We run evening and school workshops on small robots that live on light alone. People build one, take it home and set it loose on a sunny floor. We now need a solar tumbler: a small robot that crosses the floor by turning itself end over end. We want the first few in users' hands this season and expect to make about ten a year.

It has no battery, switch or charger. Light starts it and shade stops it. Since it tumbles, it must work with either face up and carry on without help. It should tend to work its way toward the brighter side of a room. It runs on hard floors, thin carpet and dry paving.

Visitors will pick it up while it is moving, hold what moves and turn it by hand. That must not damage it. Owners should be able to open and repair it with small hand tools and a soldering iron.

Our other solar robots start their drive when the stored supply reaches 2.7 V. This one must do the same, so that one lamp bench and one set of instructions serve them all. Between sessions each robot lies in a stacking tray, with its moving parts turned to whatever position suits.

We have a small general workshop with machine tools, printers, sheet and plastics equipment and an electronics bench. Outside firms supply circuit boards, mouldings, castings, springs and catalogue parts.

| Target or limit | Value |
|---|---|
| Yearly volume | 10 |
| Mass, complete | 100 g at most |
| Room in the tray | 320 x 280 mm, 35 mm high |
| Supply at which the drive starts | 2.7 V |
| Wait between movements in full sun | 3 s at most |
| Working position | either face up |
| Moving parts held or turned by hand | no damage |
| Heading | tends toward light |

## Design

**What it takes to turn over**

The body has to roll over one edge until its mass centre passes that edge. In a flat body about 60 mm deep the centre lies about 30 mm from the rear edge. At the 100 g limit that needs 0.1 kg x 9.81 x 0.03 m = 0.029 N m.

A weight shifted inside the body is one way. If 40 g of the 100 g could move, it would have to travel 30 / 0.4 = 75 mm, which is more than the body's depth. Arms that press on the floor need no such room, so I use two, one on each side. A single arm could tumble the body, but it would leave nothing to steer with.

**Two arms on toed shafts**

Each arm crosses its shaft square and turns endlessly, so it works whichever face is down. The shafts lie at mid-height, 14.9 mm above the floor, and point 30° forward of straight out. Straight shafts would keep the arms in parallel planes, where they could never touch. I choose the toe because half of each push's travel (sin 30°) then goes sideways, which should turn the robot more per burst.

The price is that the sweep planes cross ahead of the body, 116 mm from each shaft. Ends that reach 170 mm could meet within 47° of straight ahead, and the trailing arm could then push the leading one but not get past it. So both ends of each arm reach 112 mm, 4 mm short of the crossing, and don't meet while straight.

With the body standing on its rear edge, the arm's root is 57 mm up, or 66 mm along the slanted arm. Either end reaches the floor, with 112 - 66 = 46 mm to spare. The tip of a 170 mm end would travel 1.5 times as far for the same angle. I give that up to keep straight arms from locking.

**Motors that fit a 35 mm tray**

A bought 120:1 plastic gearmotor suits ten robots a year. It measures 36.5 x 20 x 27.4 mm. Stood upright between the boards and feet it would make the body 46 mm high. Laid on its 20 mm side, the stack is 20 mm of motor, two 0.5 mm tapes, two 0.8 mm boards and two 3.6 mm feet: 29.8 mm.

At 2.7 V it stalls at 0.085 N m, nearly three times the 0.029 N m needed. It has no brake. I estimate the gearing's friction at 0.045 N m, which should hold the arm between bursts against those 0.029 N m; it must be measured.

Its clutch slips at 0.19 N m, so a hand on the arm can't load the gears further.

**The circuit boards are the chassis**

The electronics need boards in any case. A separate frame of two 2 mm printed plates with the same 40 cm² outline would add about 20 g and 4 mm, which uses up the whole mass limit. So two identical 0.8 mm glass-epoxy boards, face to face, carry everything. Each has a tail under its solar cell and two wings over the gearmotors.

Foam tape bonds each motor to both boards. Two 1 mm pins on each wing, 13 mm apart, set the 30° angle against the back of the gear housing. One #4-40 screw ties the boards at the front. Right behind it the board-to-board connector, 18.5 + 2.5 mm, fills the 21 mm gap and acts as the strut.

**Light on either face**

Each face carries a 37 x 33 mm panel of 5.5 V and 15 mA. One is always shaded, so the two are in series and each has a bypass diode. Two 4,700 µF capacitors hold ½ x 9.4 mF x (2.7 V)² = 34 mJ. Refilling them from empty takes 9.4 mF x 2.7 V / 15 mA = 1.7 s.

Each board has its own trigger and fires the motor on the far side from its photodiode. Light on that eye holds its own trigger back, so the motor on the lit side fires more often. A trimmer on each board, reached from the front, balances the two.

The robot rests on two rubber feet and the panel's rear edge, so the panels are resin-faced, not glass. Each sits on a foam pad that runs to that edge.

**Arms that give**

The arm is spring-temper stainless tube, 1.6 mm with a 0.15 mm wall. It weighs 1.2 g, against 3.5 g for solid wire. A 1 N push at either tip bends it about 13 mm, so it gives when it catches. At clutch slip the stress at the root is 190 N mm / 0.227 mm³ = 840 MPa, which calls for the spring temper.

A turned brass hub joins it to the motor's 2 mm spline. Heat-shrink sleeves beside the hub locate the arm, and longer ones at the tips are there for grip.

**Making ten a year**

Nothing here needs a mould or a press tool. The boards are etched, drilled and routed outside. The hubs are turned and cross-drilled, the arms cut with an abrasive wheel, the foam cut from sheet and the sleeves cut from reels.

**Wires, assembly and repair**

No wire crosses a moving joint. Each motor has a twisted pair that runs round a capacitor to a keyed plug on the board that drives it.

1. Shrink one hub sleeve onto the arm, bond the hub against it, and add the other sleeves.
2. Press and bond the hub onto the spline while the gearmotor is loose, with the housing's back on an anvil. Then solder on the motor's leads, shrink sleeves over the joints and stick on its two tapes.
3. Populate each board, slide its gearmotor down the pins and plug it in.
4. Lower one half onto the other. The connector and pins guide it before the tapes touch.
5. Solder the two long diode leads, glue each photodiode to the motor behind it, fit the screw and nut, then add pads and panels, solder the panels' leads and stick on the feet.

To open it, undo the screw, unsolder those two leads, free the photodiodes' glue and cut one tape on each motor. The panels stay on.

**Check against the brief**

- Volume, 10 a year: met, with no mould or press tool; the hubs need only a drilling jig.
- Mass, 100 g: met on an estimate of 80 g; to be weighed.
- Tray, 320 x 280 x 35 mm: met at about 229 x 195 x 30 mm with the arms laid flat.
- Start at 2.7 V: missed above the low end, as the firing level runs from 2.7 to 2.9 V. A shared 2.7 V detector must start the drive and the eyes only pick the motor. Its signals need more ways in the board-to-board connector, which has none free.
- Wait of 3 s: met by calculation with the sun square on the panel, 1.7 s from empty at 2.7 V and 1.8 s at 2.9 V, or 2.2 s with capacitors at the top of their 20% tolerance. A lower sun lengthens it, and so does a body tipped up in mid-tumble. With the sun less than about 37° above the panel's plane, or 47° with such capacitors, it is missed. Would the buyer take weaker bursts, from smaller capacitors, for a lower sun?
- Either face up: met by layout, since both halves are alike; carrying on without help is missed until a hand test shows that bent arms don't lock, and otherwise to be tested. Straight arms stay 116 - 112 = 4 mm short of the crossing. The tie screw's end stands only 0.1 mm short of the feet's soles, so it may touch on a hard landing; taller feet must clear it, and the tray leaves 5 mm for them.
- Held or turned by hand: missed for a sideways pull, otherwise to be tested. At clutch slip the arm stays below yield, at 840 MPa against about 965 MPa for full-hard 301. The gears aren't shown to, at an estimated 61 MPa against 65 MPa for acetal: the slip torque must be measured, and a weaker clutch found if that leaves no more in hand. The hub's bond and the tapes are unproven, and the clutch doesn't limit a sideways pull on an arm. Superelastic wire, still to be sized so that it gives before the motor's 2 mm shaft bends, must replace the tube: 3 N at a tip gives 3 x 112 / 0.227 = 1,480 MPa and bends it for good.
- Toward light: to be tested.
- Light starts it, shade stops it: to be tested with the new trigger. The panels are the only supply, with no battery, switch or charger.
- Hard floors, thin carpet, dry paving: to be tested on each for grip and wear. Tips that slip need rubber sleeves.
- Repair with hand tools and an iron: met for opening, though each time uses up two tapes. Joints behind a panel, such as the motor socket's, need that panel off. Changing an arm isn't shown: the iron must be proven to free its bond, or the hub needs a joint that comes apart.

There are two weak spots. A tumble takes many bursts, perhaps half a minute or more in sun. And bent arms can still meet: straight tips pass about 3 mm apart, and some 0.2 N sideways bends one that far. If they catch, the trailing arm may push the leading one but not get past it. They part when the leading arm fires, so the motors must keep taking turns. In weak light, or with a poor trim, one motor may take every burst and the arms may stay locked until the light changes. A hand test must show that bent arms don't lock there. If they do, the arms must be shortened, out of the 46 mm to spare.

Four items are still open. The model that follows has none of them yet, and each holds up its release:

1. Size the superelastic wire against the strength of the motor's shaft, and test the arms by hand. A softer arm bends further into the crossing, so one trial must settle both.
2. Prove a new trigger on the lamp bench.
3. Get the buyer's answer on low sun.
4. Fit taller feet, settle the gears' strength and prove how an arm comes off.

design.py (build123d, millimetres) builds the pieces and their assembly, and ends with product, the parts list, where each made piece names the folder of its shop programs. Its other words: bodies: what moves as one, the first standing still; joins: how the copies of a body hold; joints: a tree, each at 0 in the pose drawn; couples: gears, screws, belts and cables; cables: drawn only; order: each copy with the way it comes from, and how far; show: about six seconds of the product at work; set: formed after fitting; yearly: how many are made in a year; spec: the ratings, loads, sizes and flows of such a product; drives: what moves each axis; tools: tool points with their payload; balances: it walks, flies, swims or balances. Part 1 of 2:

FILE: design.py
"""A solar BEAM tumbler: two circuit boards sandwich two angled gearmotors, and each motor swings a long arm that levers the body over."""

import math

from build123d import *


# Gearmotor. Its own frame: z along the output shaft from the outer face, x toward the motor.
CASE_LENGTH = 36.5
CASE_WIDTH = 20
CASE_DEPTH = 27.4
HOUSING_DEPTH = 14
COVER_DEPTH = 7
BOX_LENGTH = 17
CASE_CORNER = 1.5
CASE_EDGE = 0.3
CASE_WALL = 1.2
BULKHEAD = 1.6  # between gears and motor
WELL_END = 7.4  # rear wall of the output gear's well
WELL_BAY_D = 5.4  # round the last pinion
NOSE_R = CASE_WIDTH / 2
CASE_REAR = CASE_LENGTH - NOSE_R
MOTOR_AXIS = (CASE_REAR - BOX_LENGTH / 2, 0)
CASE_SCREWS = [(24, 6.5), (24, -6.5)]
CASE_SCREW_D = 1.7
CASE_SCREW_LENGTH = 8
CASE_SCREW_HEAD_D = 3
CASE_SCREW_HEAD_H = 1
CASE_SCREW_SEAT = 1.2
CASE_SCREW_PLAY = 0.2
EJECTOR_MARKS = [(11, 4), (11, -4)]
EJECTOR_D = 2
EJECTOR_DEPTH = 0.15
BOSS_D = 4.2
COLLAR_D = 3.6  # round the shaft, on the cover
COLLAR_H = 0.2
SHAFT_D = 2  # 2 mm spline, over the crests
SHAFT_OUT = 8
SPLINE_TEETH = 12
SPLINE_ROOT_D = 1.7
SPLINE_GROOVE = 0.3
PIN_D = 1.2
PIN_LENGTH = 8
PIN_FLOOR = 0.4  # plastic left behind a pin or the rotor
LONG_PIN_LENGTH = HOUSING_DEPTH - 2 * PIN_FLOOR  # the fourth gear's, seated in both case and cover
THRUST_FLOOR = 1.2  # behind the output shaft; bears 250 N unsupported
SHAFT_CHAMFER = 0.1
RUN = 0.06  # play of a plain bearing, on the diameter
END_PLAY = 0.1

# Gear train, 119.76 to 1. Each mesh: module, pinion teeth, wheel teeth, profile shift, top of the teeth, face width
# At the clutch's 0.19 N m no tooth has over 61 MPa at its root, and acetal yields at 65 to 70.
MESHES = [(0.3, 10, 22, 0.4, -5.2, 1.7), (0.25, 11, 38, 0.4, -3.3, 1), (0.25, 11, 44, 0.4, -1.3, 1.8), (0.3, 22, 26, 0, -4.5, 2.4), (0.4, 9, 30, 0.4, -7.2, 4.3)]
PRESSURE_ANGLE = 20
BACKLASH = 0.05
GEAR_3_AXIS = (8.9, 2.7)
GEAR_2_BEARING = -29
GEAR_HUB_D = 2.2

# Slip clutch: three spring fingers, each with a detent in the output gear, which ride out at 0.19 N m
CLUTCH_D = 8
CLUTCH_SLEEVE_D = 3.6
CLUTCH_DETENTS = 3
CLUTCH_DETENT_D = 1.2
CLUTCH_DETENT_R = 3.7
FINGER_T = 1.1
FINGER_SLOT = 0.5
FINGER_ANGLES = (-22, -12, 50)  # from the detent: start of the gap, free end, root

# Brushed motor in the gearmotor's box, 030 size
CAN_D = 15.5
CAN_FLATS = 12
CAN_LENGTH = 16.8
CAN_WALL = 0.5
CAN_BOSS_D = 4
MAGNET_BORE = 10.6
MAGNET_WIDTH = 9
MAGNET_LENGTH = 10
ROTOR_SHAFT_D = 1.5
STACK_D = 10
STACK_LENGTH = 8
STACK_CORE_D = 3
POLE_WIDTH = 1.2
POLE_SHOE = 0.7
POLE_GAP = 1.4
COIL_BUILD = 1
COIL_SPAN = (1.7, 3.8)
COMMUTATOR_D = 3
RISER_D = 6
RISER_T = 0.4
BRUSH_SIZE = (0.1, 5.5, 1.2)
CAN_FACE = -COVER_DEPTH - BULKHEAD
CAN_END = CAN_FACE - CAN_LENGTH
STACK_SETBACK = 7
BRUSH_STAND = 2
STACK_Z = CAN_FACE - STACK_SETBACK
BRUSH_Z = CAN_END + BRUSH_STAND

# The motor's two solder tags
TAG_OFFSET = 5
TAG_D = 1.2
TAG_LENGTH = 3
TAG_LEAN = 15
TAG_BEND = 0.6
TAG_BARE = 0.4

# Stack, from the floor up
BUMPER_H = 3.6
BOARD_T = 0.8
TAPE_T = 0.5
BOARD_FACE = BUMPER_H + BOARD_T
AXIS_Z = BOARD_FACE + TAPE_T + NOSE_R
BOARD_GAP = 2 * TAPE_T + CASE_WIDTH

# Each output shaft leaves its case here, turned forward by TOE
SHAFT_X = 46
SHAFT_Y = -4
TOE = 30

# Frame board; the wings' edges are measured from the shaft
BOARD_FRONT = -5
BOARD_REAR = 46
TAIL_WIDTH = 37
WING_FRONT = -15
WING_REAR = 14.5
WING_LENGTH = 30
LOBE_OUT = 1.5
LOBE_FRONT = -18
LOBE_RAMP = (-17, -11)
LOBE_ROUND = 9
LOBE_BLEND = 6
BOARD_CORNER = 1
TIE_HOLE_D = 3.2  # clearance for #4-40
TAPE_SIZE = (10, 14)
TAPE_AT = (-8.5, 7)

# Two stop pins on each wing set the toe: the gear housing's back lies against both, the motor box against the rear one
STOP_D = 1
STOP_LENGTH = 4
STOP_CHAMFER = 0.3
STOP_HOLE_D = 1.05
STOP_SPAN = 13
STOP_PLAY = 0.1  # on the wing that takes the other half's gearmotor

# Tie screw, #4-40 UNC, bare between the boards. Its nylon-insert nut is run down until it seats and turned a sixth of a turn more, which clamps the boards on the rail connector just behind it.
TIE_D = 2.85
TIE_PITCH = 0.635
TIE_PROUD = 0.7  # a full thread past the nylon, and still short of the bumpers' soles
TIE_HEAD_D = 4.65
TIE_HEAD_H = 2.85
TIE_SOCKET = 2.4
NUT_FLATS = 6.35
NUT_HEX_H = 1.9
NUT_H = 2.8
NUT_CHAMFER = 0.4
NUT_COLLAR_D = 5.8
NUT_COLLAR_ROUND = 0.7
TIE_LENGTH = BOARD_GAP + 2 * BOARD_T + NUT_H + TIE_PROUD

# Bumpers and solar cells
BUMPER_X = 27
BUMPER_Y = 4.5
BUMPER_D = 12
BUMPER_DRAFT = 10
BUMPER_SKIRT_D = 12.7
BUMPER_SKIRT_H = 0.6
BUMPER_ROUND = 0.6
CELL_SIZE = (37, 33, 1.2)  # resin on a thin board, since the body rests and lands on its rear edge
CELL_ROUND = 0.5
CELL_Y = 23.5
CELL_TAB_SIZE = (9, 2.5, 0.1)  # solder pads on the back
CELL_PAD_SIZE = (34, 27)
CELL_PAD_T = 1.5
CELL_PAD_Y = CELL_Y + (CELL_SIZE[1] - CELL_PAD_SIZE[1]) / 2  # flush with the cell's rear edge
WINDOW_WIDTH = 3  # round the motor socket's solder joints
PAD_CORNER = 1

# Arm
ARM_D = 1.6
ARM_WALL = 0.15
ARM_REACH = 110  # each way from the hub; with its sleeve, 4 mm short of where the two sweeps cross
ARM_OFFSET = 14
HUB_D = 2.7
HUB_HEAD_D = 3
HUB_HEAD_LENGTH = 3
HUB_GAP = 0.5
HUB_LENGTH = ARM_OFFSET + HUB_HEAD_LENGTH / 2 - HUB_GAP
HUB_MOUTH_D = 2.05  # guides the 2 mm spline and holds the epoxy
HUB_MOUTH_DEPTH = 6.5  # leaves a seat so short that pressing takes about 110 N
HUB_BORE_D = 1.95  # seat, 0.05 tight: the spline's crests bite into it
HUB_BORE_DEPTH = 7.45  # the spline's end stops on the drill's cone
HUB_POCKET_D = 1.5  # takes the trapped air and the spare epoxy
HUB_POCKET_DEPTH = 10.5
HUB_CROSS_D = 1.65  # the arm is bonded in it
HUB_CHAMFER = 0.2
HUB_LEAD_IN = 0.1
DRILL_POINT = 118
SHRINK_GRIP = 0.04
SLEEVE_ROUND = 0.2
SLEEVE_FEATHER = 0.02  # what is left of the wall where a sleeve's end is rolled out hot
TIP_SLEEVE_D = 2
TIP_SLEEVE_LENGTH = 30
TIP_RAMP = 3  # the other arm slides up it without catching
TIP_OVERHANG = 2
TIP_NECK_D = 1.4  # the overhang shrinks down to this
TIP_NECK_BORE = 0.9
HUB_SLEEVE_D = 2.2
HUB_SLEEVE_LENGTH = 14
HUB_SLEEVE_RAMP = 1.5
TAG_SLEEVE_D = 2.2
TAG_SLEEVE_LENGTH = 8
RIGHT_ARM_DIP = 2.7
LEFT_ARM_DIP = math.degrees(math.asin((AXIS_Z - TIP_SLEEVE_D / 2) / ARM_REACH))

# Parts on the board
GRID = 2.54
LEAD_D = 0.5
LEAD_HOLE_D = 0.8
LEAD_TAIL = 0.5  # clipped this far beyond the board
STORE_D = 13
STORE_LENGTH = 25
STORE_AT = (-8.8, 2)
STORE_PITCH = 5
STORE_LEAD_D = 0.6
STORE_LEAD_BEND = 1.5
STORE_ROUND = 1
STORE_BEAD = 2.5
STORE_BEAD_DEPTH = 0.5
STORE_BUNG_D = 9
STORE_RECESS = 0.4
STORE_VENT = (7, 0.4, 0.15)  # cross scored in the can's end: length, width, depth
DIODE_D = 1.9  # DO-35
DIODE_LENGTH = 3.5
DIODE_STAND = 1.3
DIODE_ROWS = (-3.2, -1)
DIODE_BOW = 1.2  # forward, so that the long lead gives and is no strut
DIODE_BOW_SPAN = (6.5, 17.5)
DIODE_FAR_HOLE_D = 0.9  # catches the long lead as the halves meet
TRIMMER_SIZE = (9.5, 10, 4.8)  # 3296P
TRIMMER_AT = (6.8, 8.3)
TRIMMER_STAND = 1.2
TRIMMER_SCREW_D = 2.2
TRIMMER_SCREW_LENGTH = 1.5
TRIMMER_SCREW_AT = (-3.5, 3.6)  # faces forward, where a driver reaches it
TRIMMER_SLOT = (0.6, 0.8)
EYE_SIZE = (3.2, 4.5, 5)
EYE_AT = (0, 4.5)  # its back is glued to the gearmotor's cover
EYE_LENS_D = 1.4
EYE_LEAD = (3, 0.5, 0.3)
WIRE_D = 0.9
WIRE_LAY = 0.5
CELL_WIRE_X = 10.5
CELL_HOLE_X = 15
CELL_HOLE_ROWS = (0, 3)  # front row for the upper cell, rear row for the lower
TWIST_TURNS = 4.25
TWIST_START = 12
TWIST_SAG = 2
TWIST_END = 2
TWIST_ROUTE = [(138, 29), (85, 29.5), (45, 31)]  # angle round the capacitor, y

# Rail connector, 2.54 mm pitch, close behind the tie screw. Its front way has no pin. Mated, it is the strut between the boards
RAIL_WAYS = 4
RAIL_WIDTH = 2.5
RAIL_FRONT = 1.7
RAIL_PIN = 0.64
RAIL_PIN_LENGTH = 5.8
RAIL_LEAD_IN = 0.5
RAIL_HOLE_D = 1
HEADER_H = 2.5
RAIL_SOCKET_H = BOARD_GAP - HEADER_H

# Motor connector, JST ZH, behind the capacitor
SOCKET_AT = (-2.5, 32)
SOCKET_SIZE = (3.5, 4.5, 4.5)
SOCKET_PITCH = 1.5
PLUG_NOSE = (2.5, 3.5, 3.5)
PLUG_KEY = 0.8
PLUG_HEAD_H = 1.8
PLUG_CHAMFER = 0.3
PLUG_TOP = SOCKET_SIZE[2] + PLUG_HEAD_H

# Holes in the board
STORE_HOLES = [(STORE_AT[0] + side * STORE_PITCH / 2, STORE_AT[1] - STORE_LEAD_BEND) for side in (1, -1)]
DIODE_HOLES = [[(side * STORE_AT[0], y) for side in (1, -1)] for y in DIODE_ROWS]
TRIMMER_PINS = [(-GRID, 0), (0, -GRID), (GRID, 0)]
TRIMMER_HOLES = [(TRIMMER_AT[0] + x, TRIMMER_AT[1] + y) for x, y in TRIMMER_PINS]
CELL_HOLES = [(side * CELL_HOLE_X, y) for y in CELL_HOLE_ROWS for side in (1, -1)]
SOCKET_PINS = [(0, -SOCKET_PITCH / 2), (0, SOCKET_PITCH / 2)]
MOTOR_HOLES = [(SOCKET_AT[0] + x, SOCKET_AT[1] + y) for x, y in SOCKET_PINS]
RAIL_HOLES = [(0, RAIL_FRONT + (way + 0.5) * GRID) for way in range(1, RAIL_WAYS)]  # plus, cell midpoint, ground
# The trigger stage's leaded parts, on the tail behind the cell: first lead, pitch, number of leads
TRIGGER_PARTS = {"U1": ((-14.5, 42.5), GRID, 3), "Q2": ((9.5, 42.5), GRID, 3), "D3": ((-3.8, 44.2), 3 * GRID, 2), "D4": ((-3.8, 41.5), 3 * GRID, 2)}
TRIGGER_HOLES = {part: [(x + k * pitch, y) for k in range(leads)] for part, ((x, y), pitch, leads) in TRIGGER_PARTS.items()}
DIODE_NEAR_HOLES, DIODE_FAR_HOLES = zip(*DIODE_HOLES)
LEAD_HOLES = [hole for row in (STORE_HOLES, DIODE_NEAR_HOLES, TRIMMER_HOLES, CELL_HOLES, MOTOR_HOLES, *TRIGGER_HOLES.values()) for hole in row]
WINDOWS = [[(x, y - CELL_PAD_Y) for x, y in MOTOR_HOLES]]

UP = (Align.CENTER, Align.CENTER, Align.MIN)
DOWN = (Align.CENTER, Align.CENTER, Align.MAX)


def polar(radius, degrees):
    return radius * math.cos(math.radians(degrees)), radius * math.sin(math.radians(degrees))


def on_wing(out, back):
    """A point of the right wing: out along the shaft from the case's face, back along the case."""
    (ox, oy), (bx, by) = polar(out, -TOE), polar(back, 90 - TOE)
    return SHAFT_X + ox + bx, SHAFT_Y + oy + by


def bearing_to(a, b):
    return math.degrees(math.atan2(b[1] - a[1], b[0] - a[0]))


def meshing_axis(a, to_a, b, to_b):
    """The axis that lies to_a from a and to_b from b, left of the line from a to b."""
    span = math.dist(a, b)
    x, y = polar(to_a, bearing_to(a, b) + math.degrees(math.acos((to_a**2 + span**2 - to_b**2) / (2 * to_a * span))))
    return a[0] + x, a[1] + y


CENTRES = [module * (pinion + wheel) / 2 for module, pinion, wheel, *_ in MESHES]
GEAR_2_AXIS = tuple(a + b for a, b in zip(GEAR_3_AXIS, polar(CENTRES[2], GEAR_2_BEARING)))
GEAR_1_AXIS = meshing_axis(GEAR_2_AXIS, CENTRES[1], MOTOR_AXIS, CENTRES[0])
GEAR_4_AXIS = meshing_axis(GEAR_3_AXIS, CENTRES[3], (0, 0), CENTRES[4])
GEAR_AXES = [MOTOR_AXIS, GEAR_1_AXIS, GEAR_2_AXIS, GEAR_3_AXIS, GEAR_4_AXIS, (0, 0)]
WELL_FLOOR = CASE_WALL - HOUSING_DEPTH
LAST_GEAR_FOOT = MESHES[4][4] - MESHES[4][5]
TAG_ROOT = Pos(0, TAG_OFFSET, -CASE_DEPTH - TAG_BEND) * Rot(180 - TAG_LEAN, 0, 0)
HUB_TOP = -CASE_WALL - END_PLAY  # every gear's hub runs up to the cover
HUB_FOOT = END_PLAY - COVER_DEPTH
STOP_HOLES = [(side * x, y) for side, clear in ((-1, STOP_D / 2), (1, STOP_D / 2 + STOP_PLAY)) for ahead in (0, STOP_SPAN)
              for x, y in [on_wing(-HOUSING_DEPTH - clear, CASE_REAR - BOX_LENGTH - clear - ahead)]]
DRILLS = [(LEAD_HOLE_D, LEAD_HOLES), (RAIL_HOLE_D, RAIL_HOLES), (STOP_HOLE_D, STOP_HOLES), (DIODE_FAR_HOLE_D, DIODE_FAR_HOLES)]


# ---- Frame


def board_corners():
    """The board's corners with their radii, anticlockwise from the lobe."""
    root = on_wing((SHAFT_Y + polar(WING_FRONT, 90 - TOE)[1] - BOARD_FRONT) / math.sin(math.radians(TOE)), WING_FRONT)
    tail = [on_wing(-WING_LENGTH, WING_REAR), (TAIL_WIDTH / 2, BOARD_REAR)]
    lobe = [(on_wing(LOBE_RAMP[0], WING_FRONT), LOBE_BLEND), (on_wing(LOBE_RAMP[1], LOBE_FRONT), LOBE_BLEND), (on_wing(LOBE_OUT, LOBE_FRONT), LOBE_ROUND)]
    plain_wing = [(-x, y) for x, y in reversed([root, on_wing(0, WING_FRONT), on_wing(0, WING_REAR), *tail])]
    return lobe + [(corner, BOARD_CORNER) for corner in [on_wing(LOBE_OUT, WING_REAR), *tail, *plain_wing, root]]


def make_frame_board():
    with BuildPart() as board:
        with BuildSketch() as outline:
            Polygon(*[corner for corner, _ in board_corners()], align=None)
            for corner, radius in board_corners():
                fillet(outline.vertices().sort_by_distance((*corner, 0))[0], radius)
        extrude(amount=BOARD_T)
        with Locations((0, 0, BOARD_T)):
            Hole(TIE_HOLE_D / 2)
            for diameter, holes in DRILLS:
                with Locations(*holes):
                    Hole(diameter / 2)
    return board.part


def make_stop_pin():
    with BuildPart() as pin:
        Cylinder(STOP_D / 2, STOP_LENGTH, align=UP)
        chamfer(pin.edges().group_by(Axis.Z)[-1], STOP_CHAMFER)
    return pin.part


def foam_pad(size, thickness, windows=()):
    with BuildPart() as pad:
        with BuildSketch():
            RectangleRounded(*size, PAD_CORNER)
            for start, end in windows:
                SlotCenterPoint((Vector(start) + Vector(end)) / 2, end, WINDOW_WIDTH, mode=Mode.SUBTRACT)
        extrude(amount=thickness)
    return pad.part


def make_motor_tape():
    return foam_pad(TAPE_SIZE, TAPE_T)


def make_cell_pad():
    return foam_pad(CELL_PAD_SIZE, CELL_PAD_T, WINDOWS)


def make_bumper():
    with BuildPart() as bumper:
        with BuildSketch():
            Circle(BUMPER_D / 2)
        extrude(amount=-BUMPER_H, taper=BUMPER_DRAFT)
        fillet(bumper.edges().group_by(Axis.Z)[0], BUMPER_ROUND)
        Cone(BUMPER_SKIRT_D / 2 - BUMPER_SKIRT_H / 2, BUMPER_SKIRT_D / 2, BUMPER_SKIRT_H, align=DOWN)
    return bumper.part


def make_tie_screw():
    with BuildPart() as screw:
        Cylinder(TIE_HEAD_D / 2, TIE_HEAD_H, align=UP)
        fillet(screw.edges().group_by(Axis.Z)[-1], TIE_D / 10)
        Cylinder(TIE_D / 2, TIE_LENGTH, align=DOWN)
        chamfer(screw.edges().group_by(Axis.Z)[0], TIE_D / 10)
        with BuildSketch(Plane.XY.offset(TIE_HEAD_H)):
            RegularPolygon(TIE_SOCKET / 2, 6, major_radius=False)
        extrude(amount=-TIE_HEAD_H / 2, mode=Mode.SUBTRACT)
    return screw.part


def make_tie_nut():
    with BuildPart() as nut:
        Cylinder(NUT_FLATS / math.sqrt(3), NUT_HEX_H, align=UP)
        chamfer(nut.edges().filter_by(GeomType.CIRCLE), NUT_CHAMFER)
        with BuildSketch():
            RegularPolygon(NUT_FLATS / 2, 6, major_radius=False, rotation=30)
        extrude(amount=NUT_HEX_H, mode=Mode.INTERSECT)
        Cylinder(NUT_COLLAR_D / 2, NUT_H, align=UP)
        fillet(nut.edges().group_by(Axis.Z)[-1], NUT_COLLAR_ROUND)
        Hole(TIE_D / 2)
    return nut.part


# ---- Arm


def drill_point(diameter):
    return diameter / 2 / math.tan(math.radians(DRILL_POINT / 2))


def make_hub():
    mouth, seat, pocket = HUB_MOUTH_D / 2, HUB_BORE_D / 2, HUB_POCKET_D / 2
    with BuildPart() as hub:
        Cylinder(HUB_D / 2, HUB_LENGTH, align=UP)
        with Locations((0, 0, HUB_LENGTH)):
            Cylinder(HUB_HEAD_D / 2, HUB_HEAD_LENGTH, align=DOWN)
        chamfer(hub.edges().group_by(Axis.Z)[-1], HUB_CHAMFER)
        with BuildSketch(Plane.XZ):
            Polygon((0, 0), (mouth + HUB_LEAD_IN, 0), (mouth, HUB_LEAD_IN), (mouth, HUB_MOUTH_DEPTH), (seat, HUB_MOUTH_DEPTH + drill_point(HUB_MOUTH_D - HUB_BORE_D)),
                    (seat, HUB_BORE_DEPTH), (pocket, HUB_BORE_DEPTH + drill_point(HUB_BORE_D - HUB_POCKET_D)), (pocket, HUB_POCKET_DEPTH),
                    (0, HUB_POCKET_DEPTH + drill_point(HUB_POCKET_D)), align=None)
        revolve(axis=Axis.Z, mode=Mode.SUBTRACT)
        with Locations(Plane.YZ * Pos(0, ARM_OFFSET - HUB_GAP)):
            Hole(HUB_CROSS_D / 2)
    return hub.part


def make_arm():
    with BuildPart() as arm:
        with BuildSketch(Plane.YZ.offset(-ARM_REACH)):
            Circle(ARM_D / 2)
            Circle(ARM_D / 2 - ARM_WALL, mode=Mode.SUBTRACT)
        extrude(amount=2 * ARM_REACH)
    return arm.part


def make_tip_sleeve():
    """Heat-shrink as it sits: feathered at z = 0, and necked down beyond the arm's end."""
    bore, outside, arm_end = (ARM_D - SHRINK_GRIP) / 2, TIP_SLEEVE_D / 2, TIP_SLEEVE_LENGTH - TIP_OVERHANG
    with BuildPart() as sleeve:
        with BuildSketch(Plane.XZ):
            Polygon((bore, 0), (ARM_D / 2 + SLEEVE_FEATHER, 0), (outside, TIP_RAMP), (outside, arm_end), (TIP_NECK_D / 2, TIP_SLEEVE_LENGTH),
                    (TIP_NECK_BORE / 2, TIP_SLEEVE_LENGTH), (bore, arm_end), align=None)
        revolve(axis=Axis.Z)
    return sleeve.part


def make_hub_sleeve():
    """Heat-shrink as it sits: square against the hub at z = 0, and tapered at the far end."""
    bore, outside = (ARM_D - SHRINK_GRIP) / 2, HUB_SLEEVE_D / 2
    with BuildPart() as sleeve:
        with BuildSketch(Plane.XZ):
            Polygon((bore, 0), (outside, 0), (outside, HUB_SLEEVE_LENGTH - HUB_SLEEVE_RAMP), (ARM_D / 2 + SLEEVE_FEATHER, HUB_SLEEVE_LENGTH), (bore, HUB_SLEEVE_LENGTH), align=None)
        revolve(axis=Axis.Z)
    return sleeve.part


def make_tag_sleeve():
    with BuildPart() as sleeve:
        Cylinder(TAG_SLEEVE_D / 2, TAG_SLEEVE_LENGTH, align=UP)
        fillet(sleeve.edges().filter_by(GeomType.CIRCLE), SLEEVE_ROUND)
        Hole((TAG_D - SHRINK_GRIP) / 2)
    return sleeve.part


# ---- Electric parts that are pieces of their own; z = 0 is the board's inner face


def make_solar_cell():
    """Resin-faced panel; its back, with the two solder pads, is z = 0."""
    with BuildPart() as cell:
        Box(*CELL_SIZE, align=DOWN)
        fillet(cell.edges().group_by(Axis.Z)[0] + cell.edges().filter_by(Axis.Z), CELL_ROUND)
        with Locations((0, (CELL_TAB_SIZE[1] - CELL_SIZE[1]) / 2)):
            with GridLocations(CELL_SIZE[0] - CELL_TAB_SIZE[0], 0, 2, 1):
                Box(*CELL_TAB_SIZE, align=UP)
    return cell.part


def make_storage_capacitor():
    """Radial electrolytic lying along y, its bung at y = 0."""
    radius = STORE_D / 2
    with BuildPart() as can:
        with BuildSketch(Plane.XY.offset(radius)) as half:
            Rectangle(radius, STORE_LENGTH, align=Align.MIN)
            fillet(half.vertices().group_by(Axis.X)[-1], STORE_ROUND)
            with Locations((radius + STORE_ROUND - STORE_BEAD_DEPTH, STORE_BEAD)):
                Circle(STORE_ROUND, mode=Mode.SUBTRACT)
            with Locations((0, 0), (0, STORE_LENGTH)):
                Rectangle(STORE_BUNG_D, 2 * STORE_RECESS, mode=Mode.SUBTRACT)
        revolve(axis=Axis((0, 0, radius), (0, 1, 0)))
        with Locations(Plane.ZX.offset(STORE_LENGTH - STORE_RECESS) * Pos(radius, 0)), PolarLocations(0, 2, angular_range=180):
            Box(*STORE_VENT, align=DOWN, mode=Mode.SUBTRACT)
    return can.part


def make_capacitor_lead():
    """Leaves the bung and turns down through the board."""
    with BuildPart() as lead:
        with BuildLine(Plane.YZ) as path:
            FilletPolyline((STORE_RECESS, STORE_D / 2), (-STORE_LEAD_BEND, STORE_D / 2), (-STORE_LEAD_BEND, -BOARD_T - LEAD_TAIL), radius=2 * STORE_LEAD_D)
        with BuildSketch(Plane(path.line @ 0, z_dir=path.line % 0)):
            Circle(STORE_LEAD_D / 2)
        sweep()
    return lead.part


def make_bypass_diode():
    """Stands on one board; the long lead passes through the other."""
    with BuildPart() as diode:
        with Locations((0, 0, DIODE_STAND)):
            Cylinder(DIODE_D / 2, DIODE_LENGTH, align=UP)
        fillet(diode.edges().filter_by(GeomType.CIRCLE), 0.3)
        Hole(LEAD_D / 2, BOARD_GAP)
    return diode.part


def make_diode_lead():
    start, end = DIODE_BOW_SPAN
    with BuildPart() as lead:
        with BuildLine(Plane.YZ) as path:
            FilletPolyline((0, -BOARD_T - LEAD_TAIL), (0, start), (-DIODE_BOW, (start + end) / 2), (0, end), (0, BOARD_GAP + BOARD_T + LEAD_TAIL), radius=8 * LEAD_D)
        with BuildSketch(Plane(path.line @ 0, z_dir=path.line % 0)):
            Circle(LEAD_D / 2)
        sweep()
    return lead.part


def rail_strip(height):
    """The plastic bar of either half of the rail connector, with its solder tails."""
    with BuildPart() as strip:
        with Locations((0, RAIL_FRONT)):
            Box(RAIL_WIDTH, RAIL_WAYS * GRID, height, align=(Align.CENTER, Align.MIN, Align.MIN))
        with Locations(*RAIL_HOLES):
            Box(RAIL_PIN, RAIL_PIN, BOARD_T + LEAD_TAIL, align=DOWN)
    return strip.part


def make_rail_socket():
    with BuildPart() as socket:
        add(rail_strip(RAIL_SOCKET_H))
        with BuildSketch(Plane.XY.offset(RAIL_SOCKET_H)):
            with Locations(*RAIL_HOLES):
                Rectangle(RAIL_PIN, RAIL_PIN)
        extrude(amount=-RAIL_PIN_LENGTH - RAIL_LEAD_IN, mode=Mode.SUBTRACT)
        chamfer([edge for mouth in socket.faces().sort_by(Axis.Z)[-1].inner_wires() for edge in mouth.edges()], RAIL_LEAD_IN)
    return socket.part


def make_rail_header():
    with BuildPart() as header:
        add(rail_strip(HEADER_H))
        with Locations(*[(*hole, HEADER_H) for hole in RAIL_HOLES]):
            Box(RAIL_PIN, RAIL_PIN, RAIL_PIN_LENGTH, align=UP)
        chamfer(header.edges().group_by(Axis.Z)[-1], RAIL_PIN / 4)
    return header.part


def plug_outline():
    """The plug's nose, with the key that lets it in one way round only."""
    with BuildSketch() as outline:
        Rectangle(*PLUG_NOSE[:2])
        Rectangle(SOCKET_SIZE[0] / 2, PLUG_KEY, align=(Align.MIN, Align.CENTER))
    return outline.sketch


def make_motor_socket():
    with BuildPart() as socket:
        Box(*SOCKET_SIZE, align=UP)
        extrude(Pos(Z=SOCKET_SIZE[2]) * plug_outline(), -PLUG_NOSE[2], mode=Mode.SUBTRACT)
        with Locations(*[(*pin, PLUG_NOSE[2]) for pin in SOCKET_PINS]):
            Cylinder(LEAD_D / 2, PLUG_NOSE[2] + BOARD_T + LEAD_TAIL, align=DOWN)
    return socket.part


def make_motor_plug():
    with BuildPart() as plug:
        extrude(Pos(Z=SOCKET_SIZE[2]) * plug_outline(), -PLUG_NOSE[2])
        chamfer(plug.edges().group_by(Axis.Z)[0], PLUG_CHAMFER)
        with Locations((0, 0, SOCKET_SIZE[2])):
            Box(*SOCKET_SIZE[:2], PLUG_HEAD_H, align=UP)
        with Locations(*[(*pin, PLUG_TOP) for pin in SOCKET_PINS]):
            Hole(LEAD_D / 2)
            Hole(WIRE_D / 2, PLUG_HEAD_H)
    return plug.part


def make_trimmer():
    """Multi-turn cermet trimmer, set from the front."""
    with BuildPart() as trimmer:
        with Locations((0, 0, TRIMMER_STAND)):
            Box(*TRIMMER_SIZE, align=UP)
        chamfer(trimmer.edges().filter_by(Axis.Z), 0.3)
        with Locations(Plane.XZ.offset(TRIMMER_SIZE[1] / 2) * Pos(*TRIMMER_SCREW_AT)):
            Cylinder(TRIMMER_SCREW_D / 2, TRIMMER_SCREW_LENGTH, align=UP)
            with Locations((0, 0, TRIMMER_SCREW_LENGTH)):
                Box(TRIMMER_SCREW_D, *TRIMMER_SLOT, align=DOWN, mode=Mode.SUBTRACT)
        with Locations(*[(x, y, TRIMMER_STAND) for x, y in TRIMMER_PINS]):
            Cylinder(LEAD_D / 2, TRIMMER_STAND + BOARD_T + LEAD_TAIL, align=DOWN)
    return trimmer.part


def make_photodiode():
    """Side-looking; its lens faces +x and its two leads lie flat on the wing."""
    with BuildPart() as eye:
        Box(*EYE_SIZE, align=(Align.MIN, Align.CENTER, Align.MIN))
        fillet(eye.edges().group_by(Axis.X)[-1] + eye.edges().filter_by(Axis.X).group_by(Axis.Z)[-1], 0.5)
        with Locations(Plane.YZ.offset(EYE_SIZE[0]) * Pos(0, EYE_SIZE[2] / 2)):
            Cylinder(EYE_LENS_D / 2, EYE_LENS_D, align=UP)
        fillet(eye.edges().group_by(Axis.X)[-1], 0.6)
        with GridLocations(0, GRID, 1, 2):
            Box(*EYE_LEAD, align=(Align.MAX, Align.CENTER, Align.MIN))
    return eye.part


# ---- The bought gearmotor


def case_outline(inset=0):
    with BuildSketch() as outline:
        Rectangle(CASE_REAR - inset, CASE_WIDTH - 2 * inset, align=(Align.MIN, Align.CENTER))
        fillet(outline.vertices().group_by(Axis.X)[-1], CASE_CORNER)
        Circle(NOSE_R - inset)
    return outline.sketch


def can_outline(inset=0):
    with BuildSketch() as outline:
        Circle(CAN_D / 2 - inset)
        Rectangle(CAN_FLATS - 2 * inset, CAN_D, mode=Mode.INTERSECT)
    return outline.sketch


def gear_outline(mesh, wheel):
    """Involute teeth of one mesh's pinion or wheel, turned so that the two engage."""
    module, pinion_teeth, wheel_teeth, shift, *_ = MESHES[mesh]
    teeth, shift = (wheel_teeth, -shift) if wheel else (pinion_teeth, shift)
    first = bearing_to(GEAR_AXES[mesh], GEAR_AXES[mesh + 1]) + (180 + 180 / teeth if wheel else 0)
    alpha, pitch = math.radians(PRESSURE_ANGLE), module * teeth / 2
    base, root, tip = pitch * math.cos(alpha), pitch + module * (shift - 1.25), pitch + module * (shift + 1)
    thickness = module * (math.pi / 2 + 2 * shift * math.tan(alpha)) - BACKLASH / 2

    def half_angle(radius):
        roll = math.acos(min(base / radius, 1))
        return math.degrees(thickness / (2 * pitch) + math.tan(alpha) - alpha - math.tan(roll) + roll)

    flank = [root, (max(root, base) + tip) / 2, tip]
    with BuildSketch() as outline:
        with BuildLine():
            for tooth in range(teeth):
                middle = first + tooth * 360 / teeth
                rising, falling = ([polar(r, middle + side * half_angle(r)) for r in flank] for side in (-1, 1))
                ThreePointArc(*rising)
                Line(rising[-1], falling[-1])
                ThreePointArc(*falling)
                Line(falling[0], polar(root, middle + 360 / teeth - half_angle(root)))
        make_face()
    return outline.sketch


def clutch_outline():
    with BuildSketch() as outline:
        Circle(CLUTCH_D / 2)
        with PolarLocations(CLUTCH_DETENT_R, CLUTCH_DETENTS):
            Circle(CLUTCH_DETENT_D / 2)
    return outline.sketch


def make_gearmotor_cover():
    with BuildPart() as cover:
        extrude(case_outline(), -COVER_DEPTH)
        chamfer(cover.edges().group_by(Axis.Z)[0], CASE_EDGE / 2)
        fillet(cover.edges().group_by(Axis.Z)[-1], CASE_EDGE)
        extrude(Pos(Z=-CASE_WALL) * case_outline(CASE_WALL), -COVER_DEPTH, mode=Mode.SUBTRACT)
        with Locations(*CASE_SCREWS):
            with Locations((0, 0, -CASE_WALL)):
                Cylinder(BOSS_D / 2, COVER_DEPTH - CASE_WALL, align=DOWN)
            CounterBoreHole((CASE_SCREW_D + CASE_SCREW_PLAY) / 2, (CASE_SCREW_HEAD_D + CASE_SCREW_PLAY) / 2, CASE_SCREW_SEAT)
        with Locations(*EJECTOR_MARKS):
            Hole(EJECTOR_D / 2, EJECTOR_DEPTH)
        Cylinder(COLLAR_D / 2, COLLAR_H, align=UP)
        Hole((SHAFT_D + RUN) / 2)
        with Locations(*[(*axis, -PIN_FLOOR) for axis in GEAR_AXES[1:5]]):
            Cylinder(PIN_D / 2, CASE_WALL, align=DOWN, mode=Mode.SUBTRACT)
    return cover.part


def make_gearmotor_case():
    with BuildPart() as case:
        extrude(Pos(Z=-COVER_DEPTH) * case_outline(), COVER_DEPTH - CASE_DEPTH)
        with Locations((CASE_REAR - BOX_LENGTH, 0, -HOUSING_DEPTH)):
            Box(CASE_LENGTH, CASE_WIDTH, CASE_DEPTH, align=(Align.MAX, Align.CENTER, Align.MAX), mode=Mode.SUBTRACT)
        fillet(case.edges().group_by(Axis.Z)[0], CASE_EDGE)
        with BuildSketch(Plane.XY.offset(WELL_FLOOR)):
            add(case_outline(CASE_WALL))
            split(bisect_by=Plane.YZ.offset(WELL_END), keep=Keep.BOTTOM)
            with Locations(GEAR_4_AXIS):
                Circle(WELL_BAY_D / 2)
        extrude(amount=HOUSING_DEPTH, mode=Mode.SUBTRACT)
        with Locations((*GEAR_4_AXIS, WELL_FLOOR), (0, 0, WELL_FLOOR)):
            Cylinder(BOSS_D / 2, LAST_GEAR_FOOT - END_PLAY - WELL_FLOOR, align=UP)
        extrude(Pos(*MOTOR_AXIS, CAN_FACE) * can_outline(), -CASE_DEPTH, mode=Mode.SUBTRACT)
        with Locations(MOTOR_AXIS):
            Hole(CAN_BOSS_D / 2, CASE_DEPTH)
        with Locations(*CASE_SCREWS):
            Hole(CASE_SCREW_D / 2, CASE_SCREW_SEAT + CASE_SCREW_LENGTH + 1)
        Hole((SHAFT_D + RUN) / 2, HOUSING_DEPTH - THRUST_FLOOR)
        with Locations(*GEAR_AXES[1:4]):
            Hole(PIN_D / 2, PIN_FLOOR + PIN_LENGTH)
        with Locations(GEAR_4_AXIS):
            Hole(PIN_D / 2, PIN_FLOOR + LONG_PIN_LENGTH)
    return case.part


def make_gearmotor_screw():
    with BuildPart() as screw:
        Cylinder(CASE_SCREW_HEAD_D / 2, CASE_SCREW_HEAD_H, align=UP)
        fillet(screw.edges().group_by(Axis.Z)[-1], 0.4)
        Cylinder(CASE_SCREW_D / 2, CASE_SCREW_LENGTH, align=DOWN)
        with Locations((0, 0, CASE_SCREW_HEAD_H)), PolarLocations(0, 2, angular_range=180):
            Box(CASE_SCREW_D, 0.4, 0.7, align=DOWN, mode=Mode.SUBTRACT)
    return screw.part


def gear_pin(length):
    with BuildPart() as pin:
        Cylinder(PIN_D / 2, length, align=DOWN)
        chamfer(pin.edges().filter_by(GeomType.CIRCLE), SHAFT_CHAMFER)
    return pin.part


def make_gear_pin():
    return gear_pin(PIN_LENGTH)


def make_long_gear_pin():
    return gear_pin(LONG_PIN_LENGTH)


def compound_gear(number, foot):
    """The wheel of one mesh and the pinion of the next, on a hub from the cover down to its seat in the case."""
    with BuildPart() as gear:
        with Locations((0, 0, HUB_TOP)):
            Cylinder(GEAR_HUB_D / 2, HUB_TOP - foot, align=DOWN)
        for mesh, wheel in ((number - 1, True), (number, False)):
            *_, level, face = MESHES[mesh]
            extrude(Pos(Z=level) * gear_outline(mesh, wheel), face, dir=(0, 0, -1))
        Hole((PIN_D + RUN) / 2, HOUSING_DEPTH)
    return gear.part


def make_first_gear():
    return compound_gear(1, HUB_FOOT)


def make_second_gear():
    return compound_gear(2, HUB_FOOT)


def make_third_gear():
    return compound_gear(3, HUB_FOOT)


def make_fourth_gear():
    return compound_gear(4, LAST_GEAR_FOOT)


def make_output_gear():
    *_, level, face = MESHES[4]
    with BuildPart() as gear:
        extrude(Pos(Z=level) * gear_outline(4, True), face, dir=(0, 0, -1))
        extrude(clutch_outline(), -HOUSING_DEPTH, mode=Mode.SUBTRACT)
    return gear.part


def make_clutch_hub():
    *_, level, face = MESHES[4]
    gap, free_end, root = FINGER_ANGLES
    slot = (CLUTCH_D - FINGER_SLOT) / 2 - FINGER_T
    with BuildPart() as hub:
        with BuildSketch(Plane.XY.offset(level)):
            add(clutch_outline())
            with PolarLocations(0, CLUTCH_DETENTS):
                SlotArc(Edge.make_circle(slot, start_angle=gap, end_angle=root), FINGER_SLOT, mode=Mode.SUBTRACT)
                Polygon(*[polar(radius, angle) for radius, angle in ((slot, gap), (CLUTCH_D, gap), (CLUTCH_D, free_end), (slot, free_end))], align=None, mode=Mode.SUBTRACT)
        extrude(amount=-face)
        with Locations((0, 0, HUB_TOP)):
            Cylinder(CLUTCH_SLEEVE_D / 2, HUB_TOP - LAST_GEAR_FOOT, align=DOWN)
        Hole(SHAFT_D / 2, HOUSING_DEPTH)
    return hub.part


def make_output_shaft():
    with BuildPart() as shaft:
        with Locations((0, 0, SHAFT_OUT)):
            Cylinder(SHAFT_D / 2, SHAFT_OUT + HOUSING_DEPTH - THRUST_FLOOR - END_PLAY, align=DOWN)
        chamfer(shaft.edges().filter_by(GeomType.CIRCLE), SHAFT_CHAMFER)
        with BuildSketch(Plane.XY.offset(HUB_GAP)):
            with PolarLocations(SPLINE_ROOT_D / 2 + SPLINE_GROOVE, SPLINE_TEETH, start_angle=180 / SPLINE_TEETH):
                RegularPolygon(SPLINE_GROOVE, 4)
        extrude(amount=SHAFT_OUT, mode=Mode.SUBTRACT)
    return shaft.part


def make_motor_can():
    with BuildPart() as can:
        extrude(Pos(Z=CAN_FACE) * can_outline(), -CAN_LENGTH)
        extrude(Pos(Z=CAN_FACE - CAN_WALL) * can_outline(CAN_WALL), -CAN_LENGTH, mode=Mode.SUBTRACT)
        with Locations((0, 0, CAN_FACE)):
            Cylinder(CAN_BOSS_D / 2, BULKHEAD - 2 * END_PLAY, align=UP)
        Hole((ROTOR_SHAFT_D + RUN) / 2, CASE_DEPTH)
    return can.part


def make_motor_magnet():
    with BuildPart() as magnet:
        with BuildSketch(Plane.XY.offset(STACK_Z)):
            Circle(CAN_D / 2 - CAN_WALL)
            Circle(MAGNET_BORE / 2, mode=Mode.SUBTRACT)
            Rectangle(MAGNET_WIDTH, CAN_D, align=(Align.CENTER, Align.MIN), mode=Mode.INTERSECT)
        extrude(amount=MAGNET_LENGTH / 2, both=True)
    return magnet.part


def make_motor_end_cap():
    with BuildPart() as cap:
        extrude(Pos(Z=CAN_END) * can_outline(), -CASE_DEPTH - CAN_END)
        Hole((ROTOR_SHAFT_D + RUN) / 2, CASE_DEPTH - PIN_FLOOR)
        with GridLocations(0, 2 * TAG_OFFSET, 1, 2):
            Hole(TAG_D / 2, CASE_DEPTH)
    return cap.part


def make_motor_brush():
    """A leaf on the commutator, and its tinned tag, which leans toward the other tag."""
    lean = math.degrees(math.asin((COMMUTATOR_D + BRUSH_SIZE[0]) / 2 / TAG_OFFSET))
    with BuildPart() as brush:
        with BuildLine() as path:
            FilletPolyline((0, TAG_OFFSET, BRUSH_Z + BRUSH_SIZE[2]), TAG_ROOT.position, (TAG_ROOT * Pos(Z=TAG_LENGTH)).position, radius=2 * TAG_D)
        with BuildSketch(Plane(path.line @ 0, z_dir=path.line % 0)):
            Circle(TAG_D / 2)
        sweep()
        with Locations(Pos(0, TAG_OFFSET, BRUSH_Z) * Rot(Z=lean)):
            Box(*BRUSH_SIZE, align=(Align.CENTER, Align.MAX, Align.CENTER))
    return brush.part


def make_motor_rotor():
    """Shaft and three-pole stack."""
    with BuildPart() as rotor:
        with BuildSketch(Plane.XY.offset(STACK_Z)):
            Circle(STACK_D / 2)
            Circle(STACK_D / 2 - POLE_SHOE, mode=Mode.SUBTRACT)
            with PolarLocations(STACK_D / 2, 3, start_angle=60):
                Rectangle(STACK_D / 2, POLE_GAP, mode=Mode.SUBTRACT)
            with PolarLocations(0, 3):
                Rectangle((STACK_D - POLE_SHOE) / 2, POLE_WIDTH, align=(Align.MIN, Align.CENTER))
            Circle(STACK_CORE_D / 2)
        extrude(amount=STACK_LENGTH / 2, both=True)
        with Locations((0, 0, MESHES[0][4])):
            Cylinder(ROTOR_SHAFT_D / 2, CASE_DEPTH + MESHES[0][4] - PIN_FLOOR - END_PLAY, align=DOWN)
    return rotor.part


def make_motor_winding():
    """Three coils and the commutator."""
    coil_end = STACK_Z - STACK_LENGTH / 2 - COIL_BUILD
    with BuildPart() as winding:
        with BuildSketch(*[Plane(Rot(Z=pole) * Pos(COIL_SPAN[0], 0, STACK_Z) * Plane.YZ.location) for pole in (0, 120, 240)]):
            RectangleRounded(POLE_WIDTH + 2 * COIL_BUILD, STACK_LENGTH + 2 * COIL_BUILD, COIL_BUILD)
            Rectangle(POLE_WIDTH, STACK_LENGTH, mode=Mode.SUBTRACT)
        extrude(amount=COIL_SPAN[1] - COIL_SPAN[0])
        with Locations((0, 0, coil_end)):
            Cylinder(RISER_D / 2, RISER_T)
            Cylinder(COMMUTATOR_D / 2, coil_end - CAN_END - END_PLAY, align=DOWN)
        Hole(ROTOR_SHAFT_D / 2, CASE_DEPTH)
    return winding.part


def make_motor_pinion():
    *_, level, face = MESHES[0]
    with BuildPart() as pinion:
        extrude(Pos(Z=level) * gear_outline(0, False), face, dir=(0, 0, -1))
        Hole(ROTOR_SHAFT_D / 2, HOUSING_DEPTH)
    return pinion.part


# ---- Places. The body is two like halves: the second is the first, rolled over about the fore-and-aft axis. Each board carries the gearmotor that it drives on its plain wing.

HALVES = [Pos(), Pos(Z=AXIS_Z) * Rot(0, 180, 0) * Pos(Z=-AXIS_Z)]
GEARMOTORS = [half * Plane((SHAFT_X, SHAFT_Y, AXIS_Z), x_dir=(*polar(1, 90 - TOE), 0), z_dir=(*polar(1, -TOE), 0)).location for half in HALVES]
MOTORS = [place * Pos(*MOTOR_AXIS) for place in GEARMOTORS]
POLES = [place * Rot(Z=turn) for place in MOTORS for turn in (0, 180)]
ARMS = [place * Rot(Z=dip) for place, dip in zip(GEARMOTORS, (-RIGHT_ARM_DIP, LEFT_ARM_DIP))]
INNER_FACES = [half * Pos(Z=BOARD_FACE) for half in HALVES]
OUTER_FACES = [half * Pos(Z=BUMPER_H) for half in HALVES]


def along_arm(arm, start, way):
    return arm * Pos(way * start, 0, ARM_OFFSET) * Rot(0, way * 90, 0)

if __name__ == "__main__":
    board, tape, cell_pad, bumper, cell = make_frame_board(), make_motor_tape(), make_cell_pad(), make_bumper(), make_solar_cell()
    hub, arm, tip_sleeve, hub_sleeve, tag_sleeve = make_hub(), make_arm(), make_tip_sleeve(), make_hub_sleeve(), make_tag_sleeve()
    store, store_lead, diode, diode_lead = make_storage_capacitor(), make_capacitor_lead(), make_bypass_diode(), make_diode_lead()
    trimmer, eye, stop_pin, socket, plug = make_trimmer(), make_photodiode(), make_stop_pin(), make_motor_socket(), make_motor_plug()
    cover, case, case_screw, pin, long_pin = make_gearmotor_cover(), make_gearmotor_case(), make_gearmotor_screw(), make_gear_pin(), make_long_gear_pin()
    first, second, third, fourth = make_first_gear(), make_second_gear(), make_third_gear(), make_fourth_gear()
    output_gear, clutch, shaft = make_output_gear(), make_clutch_hub(), make_output_shaft()
    can, magnet, end_cap, brush = make_motor_can(), make_motor_magnet(), make_motor_end_cap(), make_motor_brush()
    rotor, winding, pinion = make_motor_rotor(), make_motor_winding(), make_motor_pinion()
    assembly = Compound(children=[
        *[face * board for face in OUTER_FACES],  # Frame board
        *[face * Pos(*hole) * stop_pin for face in OUTER_FACES for hole in STOP_HOLES],  # Stop pin
        *[place * Pos(TAPE_AT[1], side * NOSE_R, TAPE_AT[0]) * Rot(-side * 90, 0, 90) * tape for place in GEARMOTORS for side in (-1, 1)],  # Motor tape
        *[face * Pos(0, CELL_PAD_Y, -CELL_PAD_T) * cell_pad for face in OUTER_FACES],  # Cell pad
        *[face * Pos(0, CELL_Y, -CELL_PAD_T) * cell for face in OUTER_FACES],  # Solar cell
        *[face * Pos(side * BUMPER_X, BUMPER_Y) * bumper for face in OUTER_FACES for side in (1, -1)],  # Bumper
        Pos(Z=2 * AXIS_Z - BUMPER_H) * make_tie_screw(),  # Tie screw-1
        Pos(Z=BUMPER_H) * Rot(180, 0, 0) * make_tie_nut(),  # Tie nut-1
        *[face * Pos(*STORE_AT) * store for face in INNER_FACES],  # Storage capacitor
        *[face * Pos(x, STORE_AT[1]) * store_lead for face in INNER_FACES for x, _ in STORE_HOLES],  # Capacitor lead
        *[face * Pos(*holes[0]) * diode for face, holes in zip(INNER_FACES, DIODE_HOLES)],  # Bypass diode
        *[face * Pos(*holes[0]) * diode_lead for face, holes in zip(INNER_FACES, DIODE_HOLES)],  # Diode lead
        *[face * Pos(*TRIMMER_AT) * trimmer for face in INNER_FACES],  # Trimmer
        *[face * Pos(*on_wing(*EYE_AT)) * Rot(Z=-TOE) * eye for face in INNER_FACES],  # Photodiode
        INNER_FACES[0] * make_rail_socket(),  # Rail socket-1
        INNER_FACES[1] * make_rail_header(),  # Rail header-1
        *[face * Pos(*SOCKET_AT) * socket for face in INNER_FACES],  # Motor socket
        *[face * Pos(*SOCKET_AT) * plug for face in INNER_FACES],  # Motor plug
        *[place * cover for place in GEARMOTORS],  # Gearmotor cover
        *[place * case for place in GEARMOTORS],  # Gearmotor case
        *[place * Pos(*at, -CASE_SCREW_SEAT) * case_screw for place in GEARMOTORS for at in CASE_SCREWS],  # Gearmotor screw
        *[place * Pos(*axis, -PIN_FLOOR) * pin for place in GEARMOTORS for axis in GEAR_AXES[1:4]],  # Gear pin
        *[place * Pos(*GEAR_4_AXIS, -PIN_FLOOR) * long_pin for place in GEARMOTORS],  # Long gear pin
        *[place * Pos(*GEAR_1_AXIS) * first for place in GEARMOTORS],  # First gear
        *[place * Pos(*GEAR_2_AXIS) * second for place in GEARMOTORS],  # Second gear
        *[place * Pos(*GEAR_3_AXIS) * third for place in GEARMOTORS],  # Third gear
        *[place * Pos(*GEAR_4_AXIS) * fourth for place in GEARMOTORS],  # Fourth gear
        *[place * output_gear for place in GEARMOTORS],  # Output gear
        *[place * clutch for place in GEARMOTORS],  # Clutch hub
        *[place * shaft for place in GEARMOTORS],  # Output shaft
        *[place * can for place in MOTORS],  # Motor can
        *[place * magnet for place in POLES],  # Motor magnet
        *[place * end_cap for place in MOTORS],  # Motor end cap
        *[place * brush for place in POLES],  # Motor brush
        *[place * rotor for place in MOTORS],  # Motor rotor
        *[place * winding for place in MOTORS],  # Motor winding
        *[place * pinion for place in MOTORS],  # Motor pinion
        *[place * TAG_ROOT * Pos(Z=TAG_BARE) * tag_sleeve for place in POLES],  # Tag sleeve
        *[place * Pos(Z=HUB_GAP) * hub for place in ARMS],  # Hub
        *[place * Pos(Z=ARM_OFFSET) * arm for place in ARMS],  # Arm
        *[along_arm(place, HUB_HEAD_D / 2, way) * hub_sleeve for place in ARMS for way in (1, -1)],  # Hub sleeve
        *[along_arm(place, ARM_REACH + TIP_OVERHANG - TIP_SLEEVE_LENGTH, way) * tip_sleeve for place in ARMS for way in (1, -1)],  # Tip sleeve
    ])


# ---- Wiring


def xyz(vector):
    return [round(value, 3) for value in vector]


def point(place, *at):
    return (place * Pos(*at)).position


def heading(place, *way):
    return (point(place, *way) - place.position).normalized()


def wire(diameter, stations):
    return {"d": diameter, "finish": "dark green plastic", "through": [["body", xyz(at), xyz(way)] for at, way in stations]}


def motor_leads(side):
    """The twisted pair from one motor's tags, round the capacitor,"""
    face, tags = INNER_FACES[1 - side], [place * TAG_ROOT for place in POLES[2 * side:2 * side + 2]]
    turns = TWIST_TURNS + side / 2  # the left plug is pinned the other way round, so that both arms drive forward
    round_store = [(STORE_AT[0] + x, y, STORE_D / 2 + z) for angle, y in TWIST_ROUTE for x, z in [polar(STORE_D / 2 + 2 * WIRE_D, angle)]]
    route = Spline(point(MOTORS[side], 0, TWIST_SAG, -CASE_DEPTH - TWIST_START), *[point(face, *at) for at in round_store], point(face, *SOCKET_AT, PLUG_TOP + TWIST_END))
    steps, leads = round(4 * turns), []

    def strand(share, phase):
        across = (route % share).cross(Vector(0, 1, 0)).normalized()
        a, b = polar(WIRE_LAY, phase + 360 * turns * share)
        return route @ share + across * a + across.cross(route % share) * b

    phases = sorted((0, 180), key=lambda phase: (strand(0, phase) - tags[0].position).length)
    holes = sorted(MOTOR_HOLES, key=lambda at: (point(face, *at, PLUG_TOP) - strand(1, phases[0])).length)
    for tag, phase, hole in zip(tags, phases, holes):
        in_sleeve = [(point(tag, 0, 0, along), heading(tag, 0, 0, 1)) for along in (TAG_LENGTH, TAG_BARE + TAG_SLEEVE_LENGTH)]
        twisted = [(strand(k / steps, phase), (strand((k + 0.1) / steps, phase) - strand((k - 0.1) / steps, phase)).normalized()) for k in range(1, steps)]
        leads.append(wire(WIRE_D, in_sleeve + twisted + [(point(face, *hole, PLUG_TOP), heading(face, 0, 0, -1))]))
    return leads


def cell_leads(side):
    """From the two pads on a cell's back to its own board."""
    face, y = OUTER_FACES[side], CELL_Y + (CELL_TAB_SIZE[1] - CELL_SIZE[1]) / 2
    rise = WIRE_D / 2
    return [wire(WIRE_D, [(point(face, math.copysign(CELL_WIRE_X, x), y, CELL_TAB_SIZE[2] + rise - CELL_PAD_T), heading(face, 0, -1, 0)),
                          (point(face, x, row, -rise), heading(face, math.copysign(1, x), -0.5, 0))])
            for x, row in (CELL_HOLES[2:], CELL_HOLES[:2])[side]]


# ---- The product

GEARMOTOR = "mini plastic gearmotor 120:1, 4.5 V 0.8 A, offset 2 mm spline, with slip clutch"
CAPACITOR = "radial electrolytic capacitor 4700 uF 10 V, 13 x 25"
DIODE = "Schottky diode BAT85S, 30 V 200 mA, DO-35"
SIDES = ("right", "left")
RAIL_CONNECTOR = ("Rail socket-1", "Rail header-1")
STALL_TORQUE = 0.085
# The shafts of one gearmotor, from the output back to the motor, with the copy that carries each one's teeth
TRAIN = [("arm", "Output gear"), ("fourth gear", "Fourth gear"), ("third gear", "Third gear"), ("second gear", "Second gear"), ("first gear", "First gear"), ("rotor", "Motor pinion")]
# Name: copies in one gearmotor, material, finish, grams
GEARMOTOR_PARTS = {
    "Gearmotor cover": (1, "ABS", "#ece8dc plastic", 1.6), "Gearmotor case": (1, "ABS", "#ece8dc plastic", 5.2), "Gearmotor screw": (2, "steel", "zinc steel", 0.17),
    "Gear pin": (3, "steel", "steel", 0.07), "Long gear pin": (1, "steel", "steel", 0.12),
    "First gear": (1, "acetal (POM)", "white plastic", 0.1), "Second gear": (1, "acetal (POM)", "white plastic", 0.12),
    "Third gear": (1, "acetal (POM)", "white plastic", 0.34), "Fourth gear": (1, "acetal (POM)", "white plastic", 0.23), "Output gear": (1, "acetal (POM)", "white plastic", 0.33),
    "Clutch hub": (1, "PA6", "black plastic", 0.25), "Output shaft": (1, "steel", "chrome", 0.5), "Motor can": (1, "steel", "zinc steel", 3.6),
    "Motor magnet": (2, "ferrite", "dark grey paint", 0.95), "Motor end cap": (1, "PA6", "#ece8dc plastic", 0.35), "Motor brush": (2, "phosphor bronze", "brass", 0.08),
    "Motor rotor": (1, "steel", "steel", 2.3), "Motor winding": (1, "copper", "copper", 1.4), "Motor pinion": (1, "brass", "brass", 0.09),
}


def copies(name, side, each=1):
    return [f"{name}-{side * each + k + 1}" for k in range(each)]


def gearmotor_copies(side):
    return [copy for name, (each, *_) in GEARMOTOR_PARTS.items() for copy in copies(name, side, each)]


def moving_bodies(side):
    carried = {"arm": [("Clutch hub", 1), ("Output shaft", 1), ("Hub", 1), ("Arm", 1), ("Hub sleeve", 2), ("Tip sleeve", 2)], "rotor": [("Motor rotor", 1), ("Motor winding", 1)]}
    return {f"{SIDES[side]} {shaft}": [copy for name, each in [(gear, 1), *carried.get(shaft, [])] for copy in copies(name, side, each)] for shaft, gear in TRAIN}


def hinges(side):
    place = GEARMOTORS[side]
    return [{"name": f"{SIDES[side]} {shaft}", "type": "hinge", "on": "body", "moves": f"{SIDES[side]} {shaft}", "at": xyz(point(place, *axis, -COVER_DEPTH)), "axis": list(heading(place, 0, 0, 1))}
            for (shaft, _), axis in zip(TRAIN, reversed(GEAR_AXES))]


def gear_couples(side):
    return [{"follows": f"{SIDES[side]} {fast}", "drive": f"{SIDES[side]} {slow}", "ratio": -wheel_teeth / pinion_teeth, "between": copies(pinion, side) + copies(wheel, side)}
            for (slow, wheel), (fast, pinion), (_, pinion_teeth, wheel_teeth, *_) in zip(TRAIN, TRAIN[1:], reversed(MESHES))]


def half_joins(side):
    n = side + 1
    board, other = f"Frame board-{n}", f"Frame board-{3 - n}"
    lower_tape, upper_tape = copies("Motor tape", side, 2)
    return [
        [lower_tape, board, "glue"], [upper_tape, other, "glue"], [lower_tape, f"Gearmotor case-{n}", "glue"], [upper_tape, f"Gearmotor case-{n}", "glue"],
        [f"Cell pad-{n}", board, "glue"], [f"Cell pad-{n}", f"Solar cell-{n}", "glue"], *[[bumper, board, "glue"] for bumper in copies("Bumper", side, 2)],
        *[[part, board, "solder"] for part in [*copies("Capacitor lead", side, 2), f"Trimmer-{n}", f"Photodiode-{n}", f"Diode lead-{n}"]], [f"Diode lead-{n}", other, "solder"],
        *[[part, board, "solder"] for part in [*copies("Stop pin", side, 4), RAIL_CONNECTOR[side], f"Motor socket-{n}"]], [f"Motor plug-{n}", f"Motor socket-{n}", "press"],
        [f"Storage capacitor-{n}", board, "glue"], [f"Photodiode-{n}", f"Gearmotor cover-{n}", "glue"],  # so that their leads don't take the landings
        [f"Hub-{n}", f"Output shaft-{n}", "press"], [f"Hub-{n}", f"Output shaft-{n}", "glue"], [f"Arm-{n}", f"Hub-{n}", "glue"],
        *[[sleeve, tag, "press"] for sleeve, tag in zip(copies("Tag sleeve", side, 2), copies("Motor brush", side, 2))],
        *[[sleeve, f"Arm-{n}", "press"] for sleeve in copies("Hub sleeve", side, 2) + copies("Tip sleeve", side, 2)],
    ]


def put(names, place, way, travel):
    return {"put": names, "from": list(heading(place, *way)), "travel": travel}


def arm_group(side):
    """One hub sleeve is shrunk on first, to a rule, and is the shoulder that the hub is bonded against."""
    arm, (first_sleeve, second_sleeve) = ARMS[side], copies("Hub sleeve", side, 2)
    return {"group": f"{SIDES[side]} arm", "steps": [
        {"put": copies("Arm", side)},
        put([first_sleeve], arm, (1, 0, 0), ARM_REACH + 5),
        put(copies("Hub", side), arm, (-1, 0, 0), ARM_REACH + 5),
        put([second_sleeve], arm, (-1, 0, 0), ARM_REACH + 5),
        *[put([sleeve], arm, (way, 0, 0), TIP_SLEEVE_LENGTH + 5) for sleeve, way in zip(copies("Tip sleeve", side, 2), (1, -1))]]}


def gearmotor_group(side):
    """The hub is pressed on while the gearmotor is loose, with the flat back of its gear housing on an anvil."""
    return {"group": f"{SIDES[side]} gearmotor", "steps": [
        {"put": gearmotor_copies(side)},
        put([f"@{SIDES[side]} arm"], GEARMOTORS[side], (0, 0, 1), 15),
        *[put([sleeve], pole * TAG_ROOT, (0, 0, 1), 10) for sleeve, pole in zip(copies("Tag sleeve", side, 2), POLES[2 * side:])],
        *[put([tape], GEARMOTORS[side], (0, way, 0), 10) for tape, way in zip(copies("Motor tape", side, 2), (-1, 1))]]}


def half_group(side):
    """A board with its parts and the gearmotor that it drives, which slides down its stop pins onto the wing. No wire runs from one half to the other."""
    n, face = side + 1, INNER_FACES[side]
    return {"group": f"half {n}", "steps": [
        {"put": [f"Frame board-{n}"]},
        put(copies("Stop pin", side, 4), face, (0, 0, 1), 10),
        put([f"Trimmer-{n}", f"Photodiode-{n}", f"Motor socket-{n}", RAIL_CONNECTOR[side]], face, (0, 0, 1), 15),
        put([f"Storage capacitor-{n}", *copies("Capacitor lead", side, 2)], face, (0, 0, 1), 20),
        put([f"Bypass diode-{n}", f"Diode lead-{n}"], face, (0, 0, 1), 20),
        put([f"@{SIDES[1 - side]} gearmotor"], face, (0, 0, 1), 30),
        put([f"Motor plug-{n}"], face, (0, 0, 1), 10)]}


def face_steps(side):
    face = OUTER_FACES[side]
    return [put(names, face, (0, 0, -1), 10) for names in (copies("Cell pad", side), copies("Solar cell", side), copies("Bumper", side, 2))]


product = {
    "name": "Solar tumbler",
    "yearly": 10,
    "pieces": {
        "Frame board": {"folder": "frame_board", "material": "FR4", "finish": "#a8813f plastic"},
        "Hub": {"folder": "hub", "material": "brass C360", "finish": "brass"},
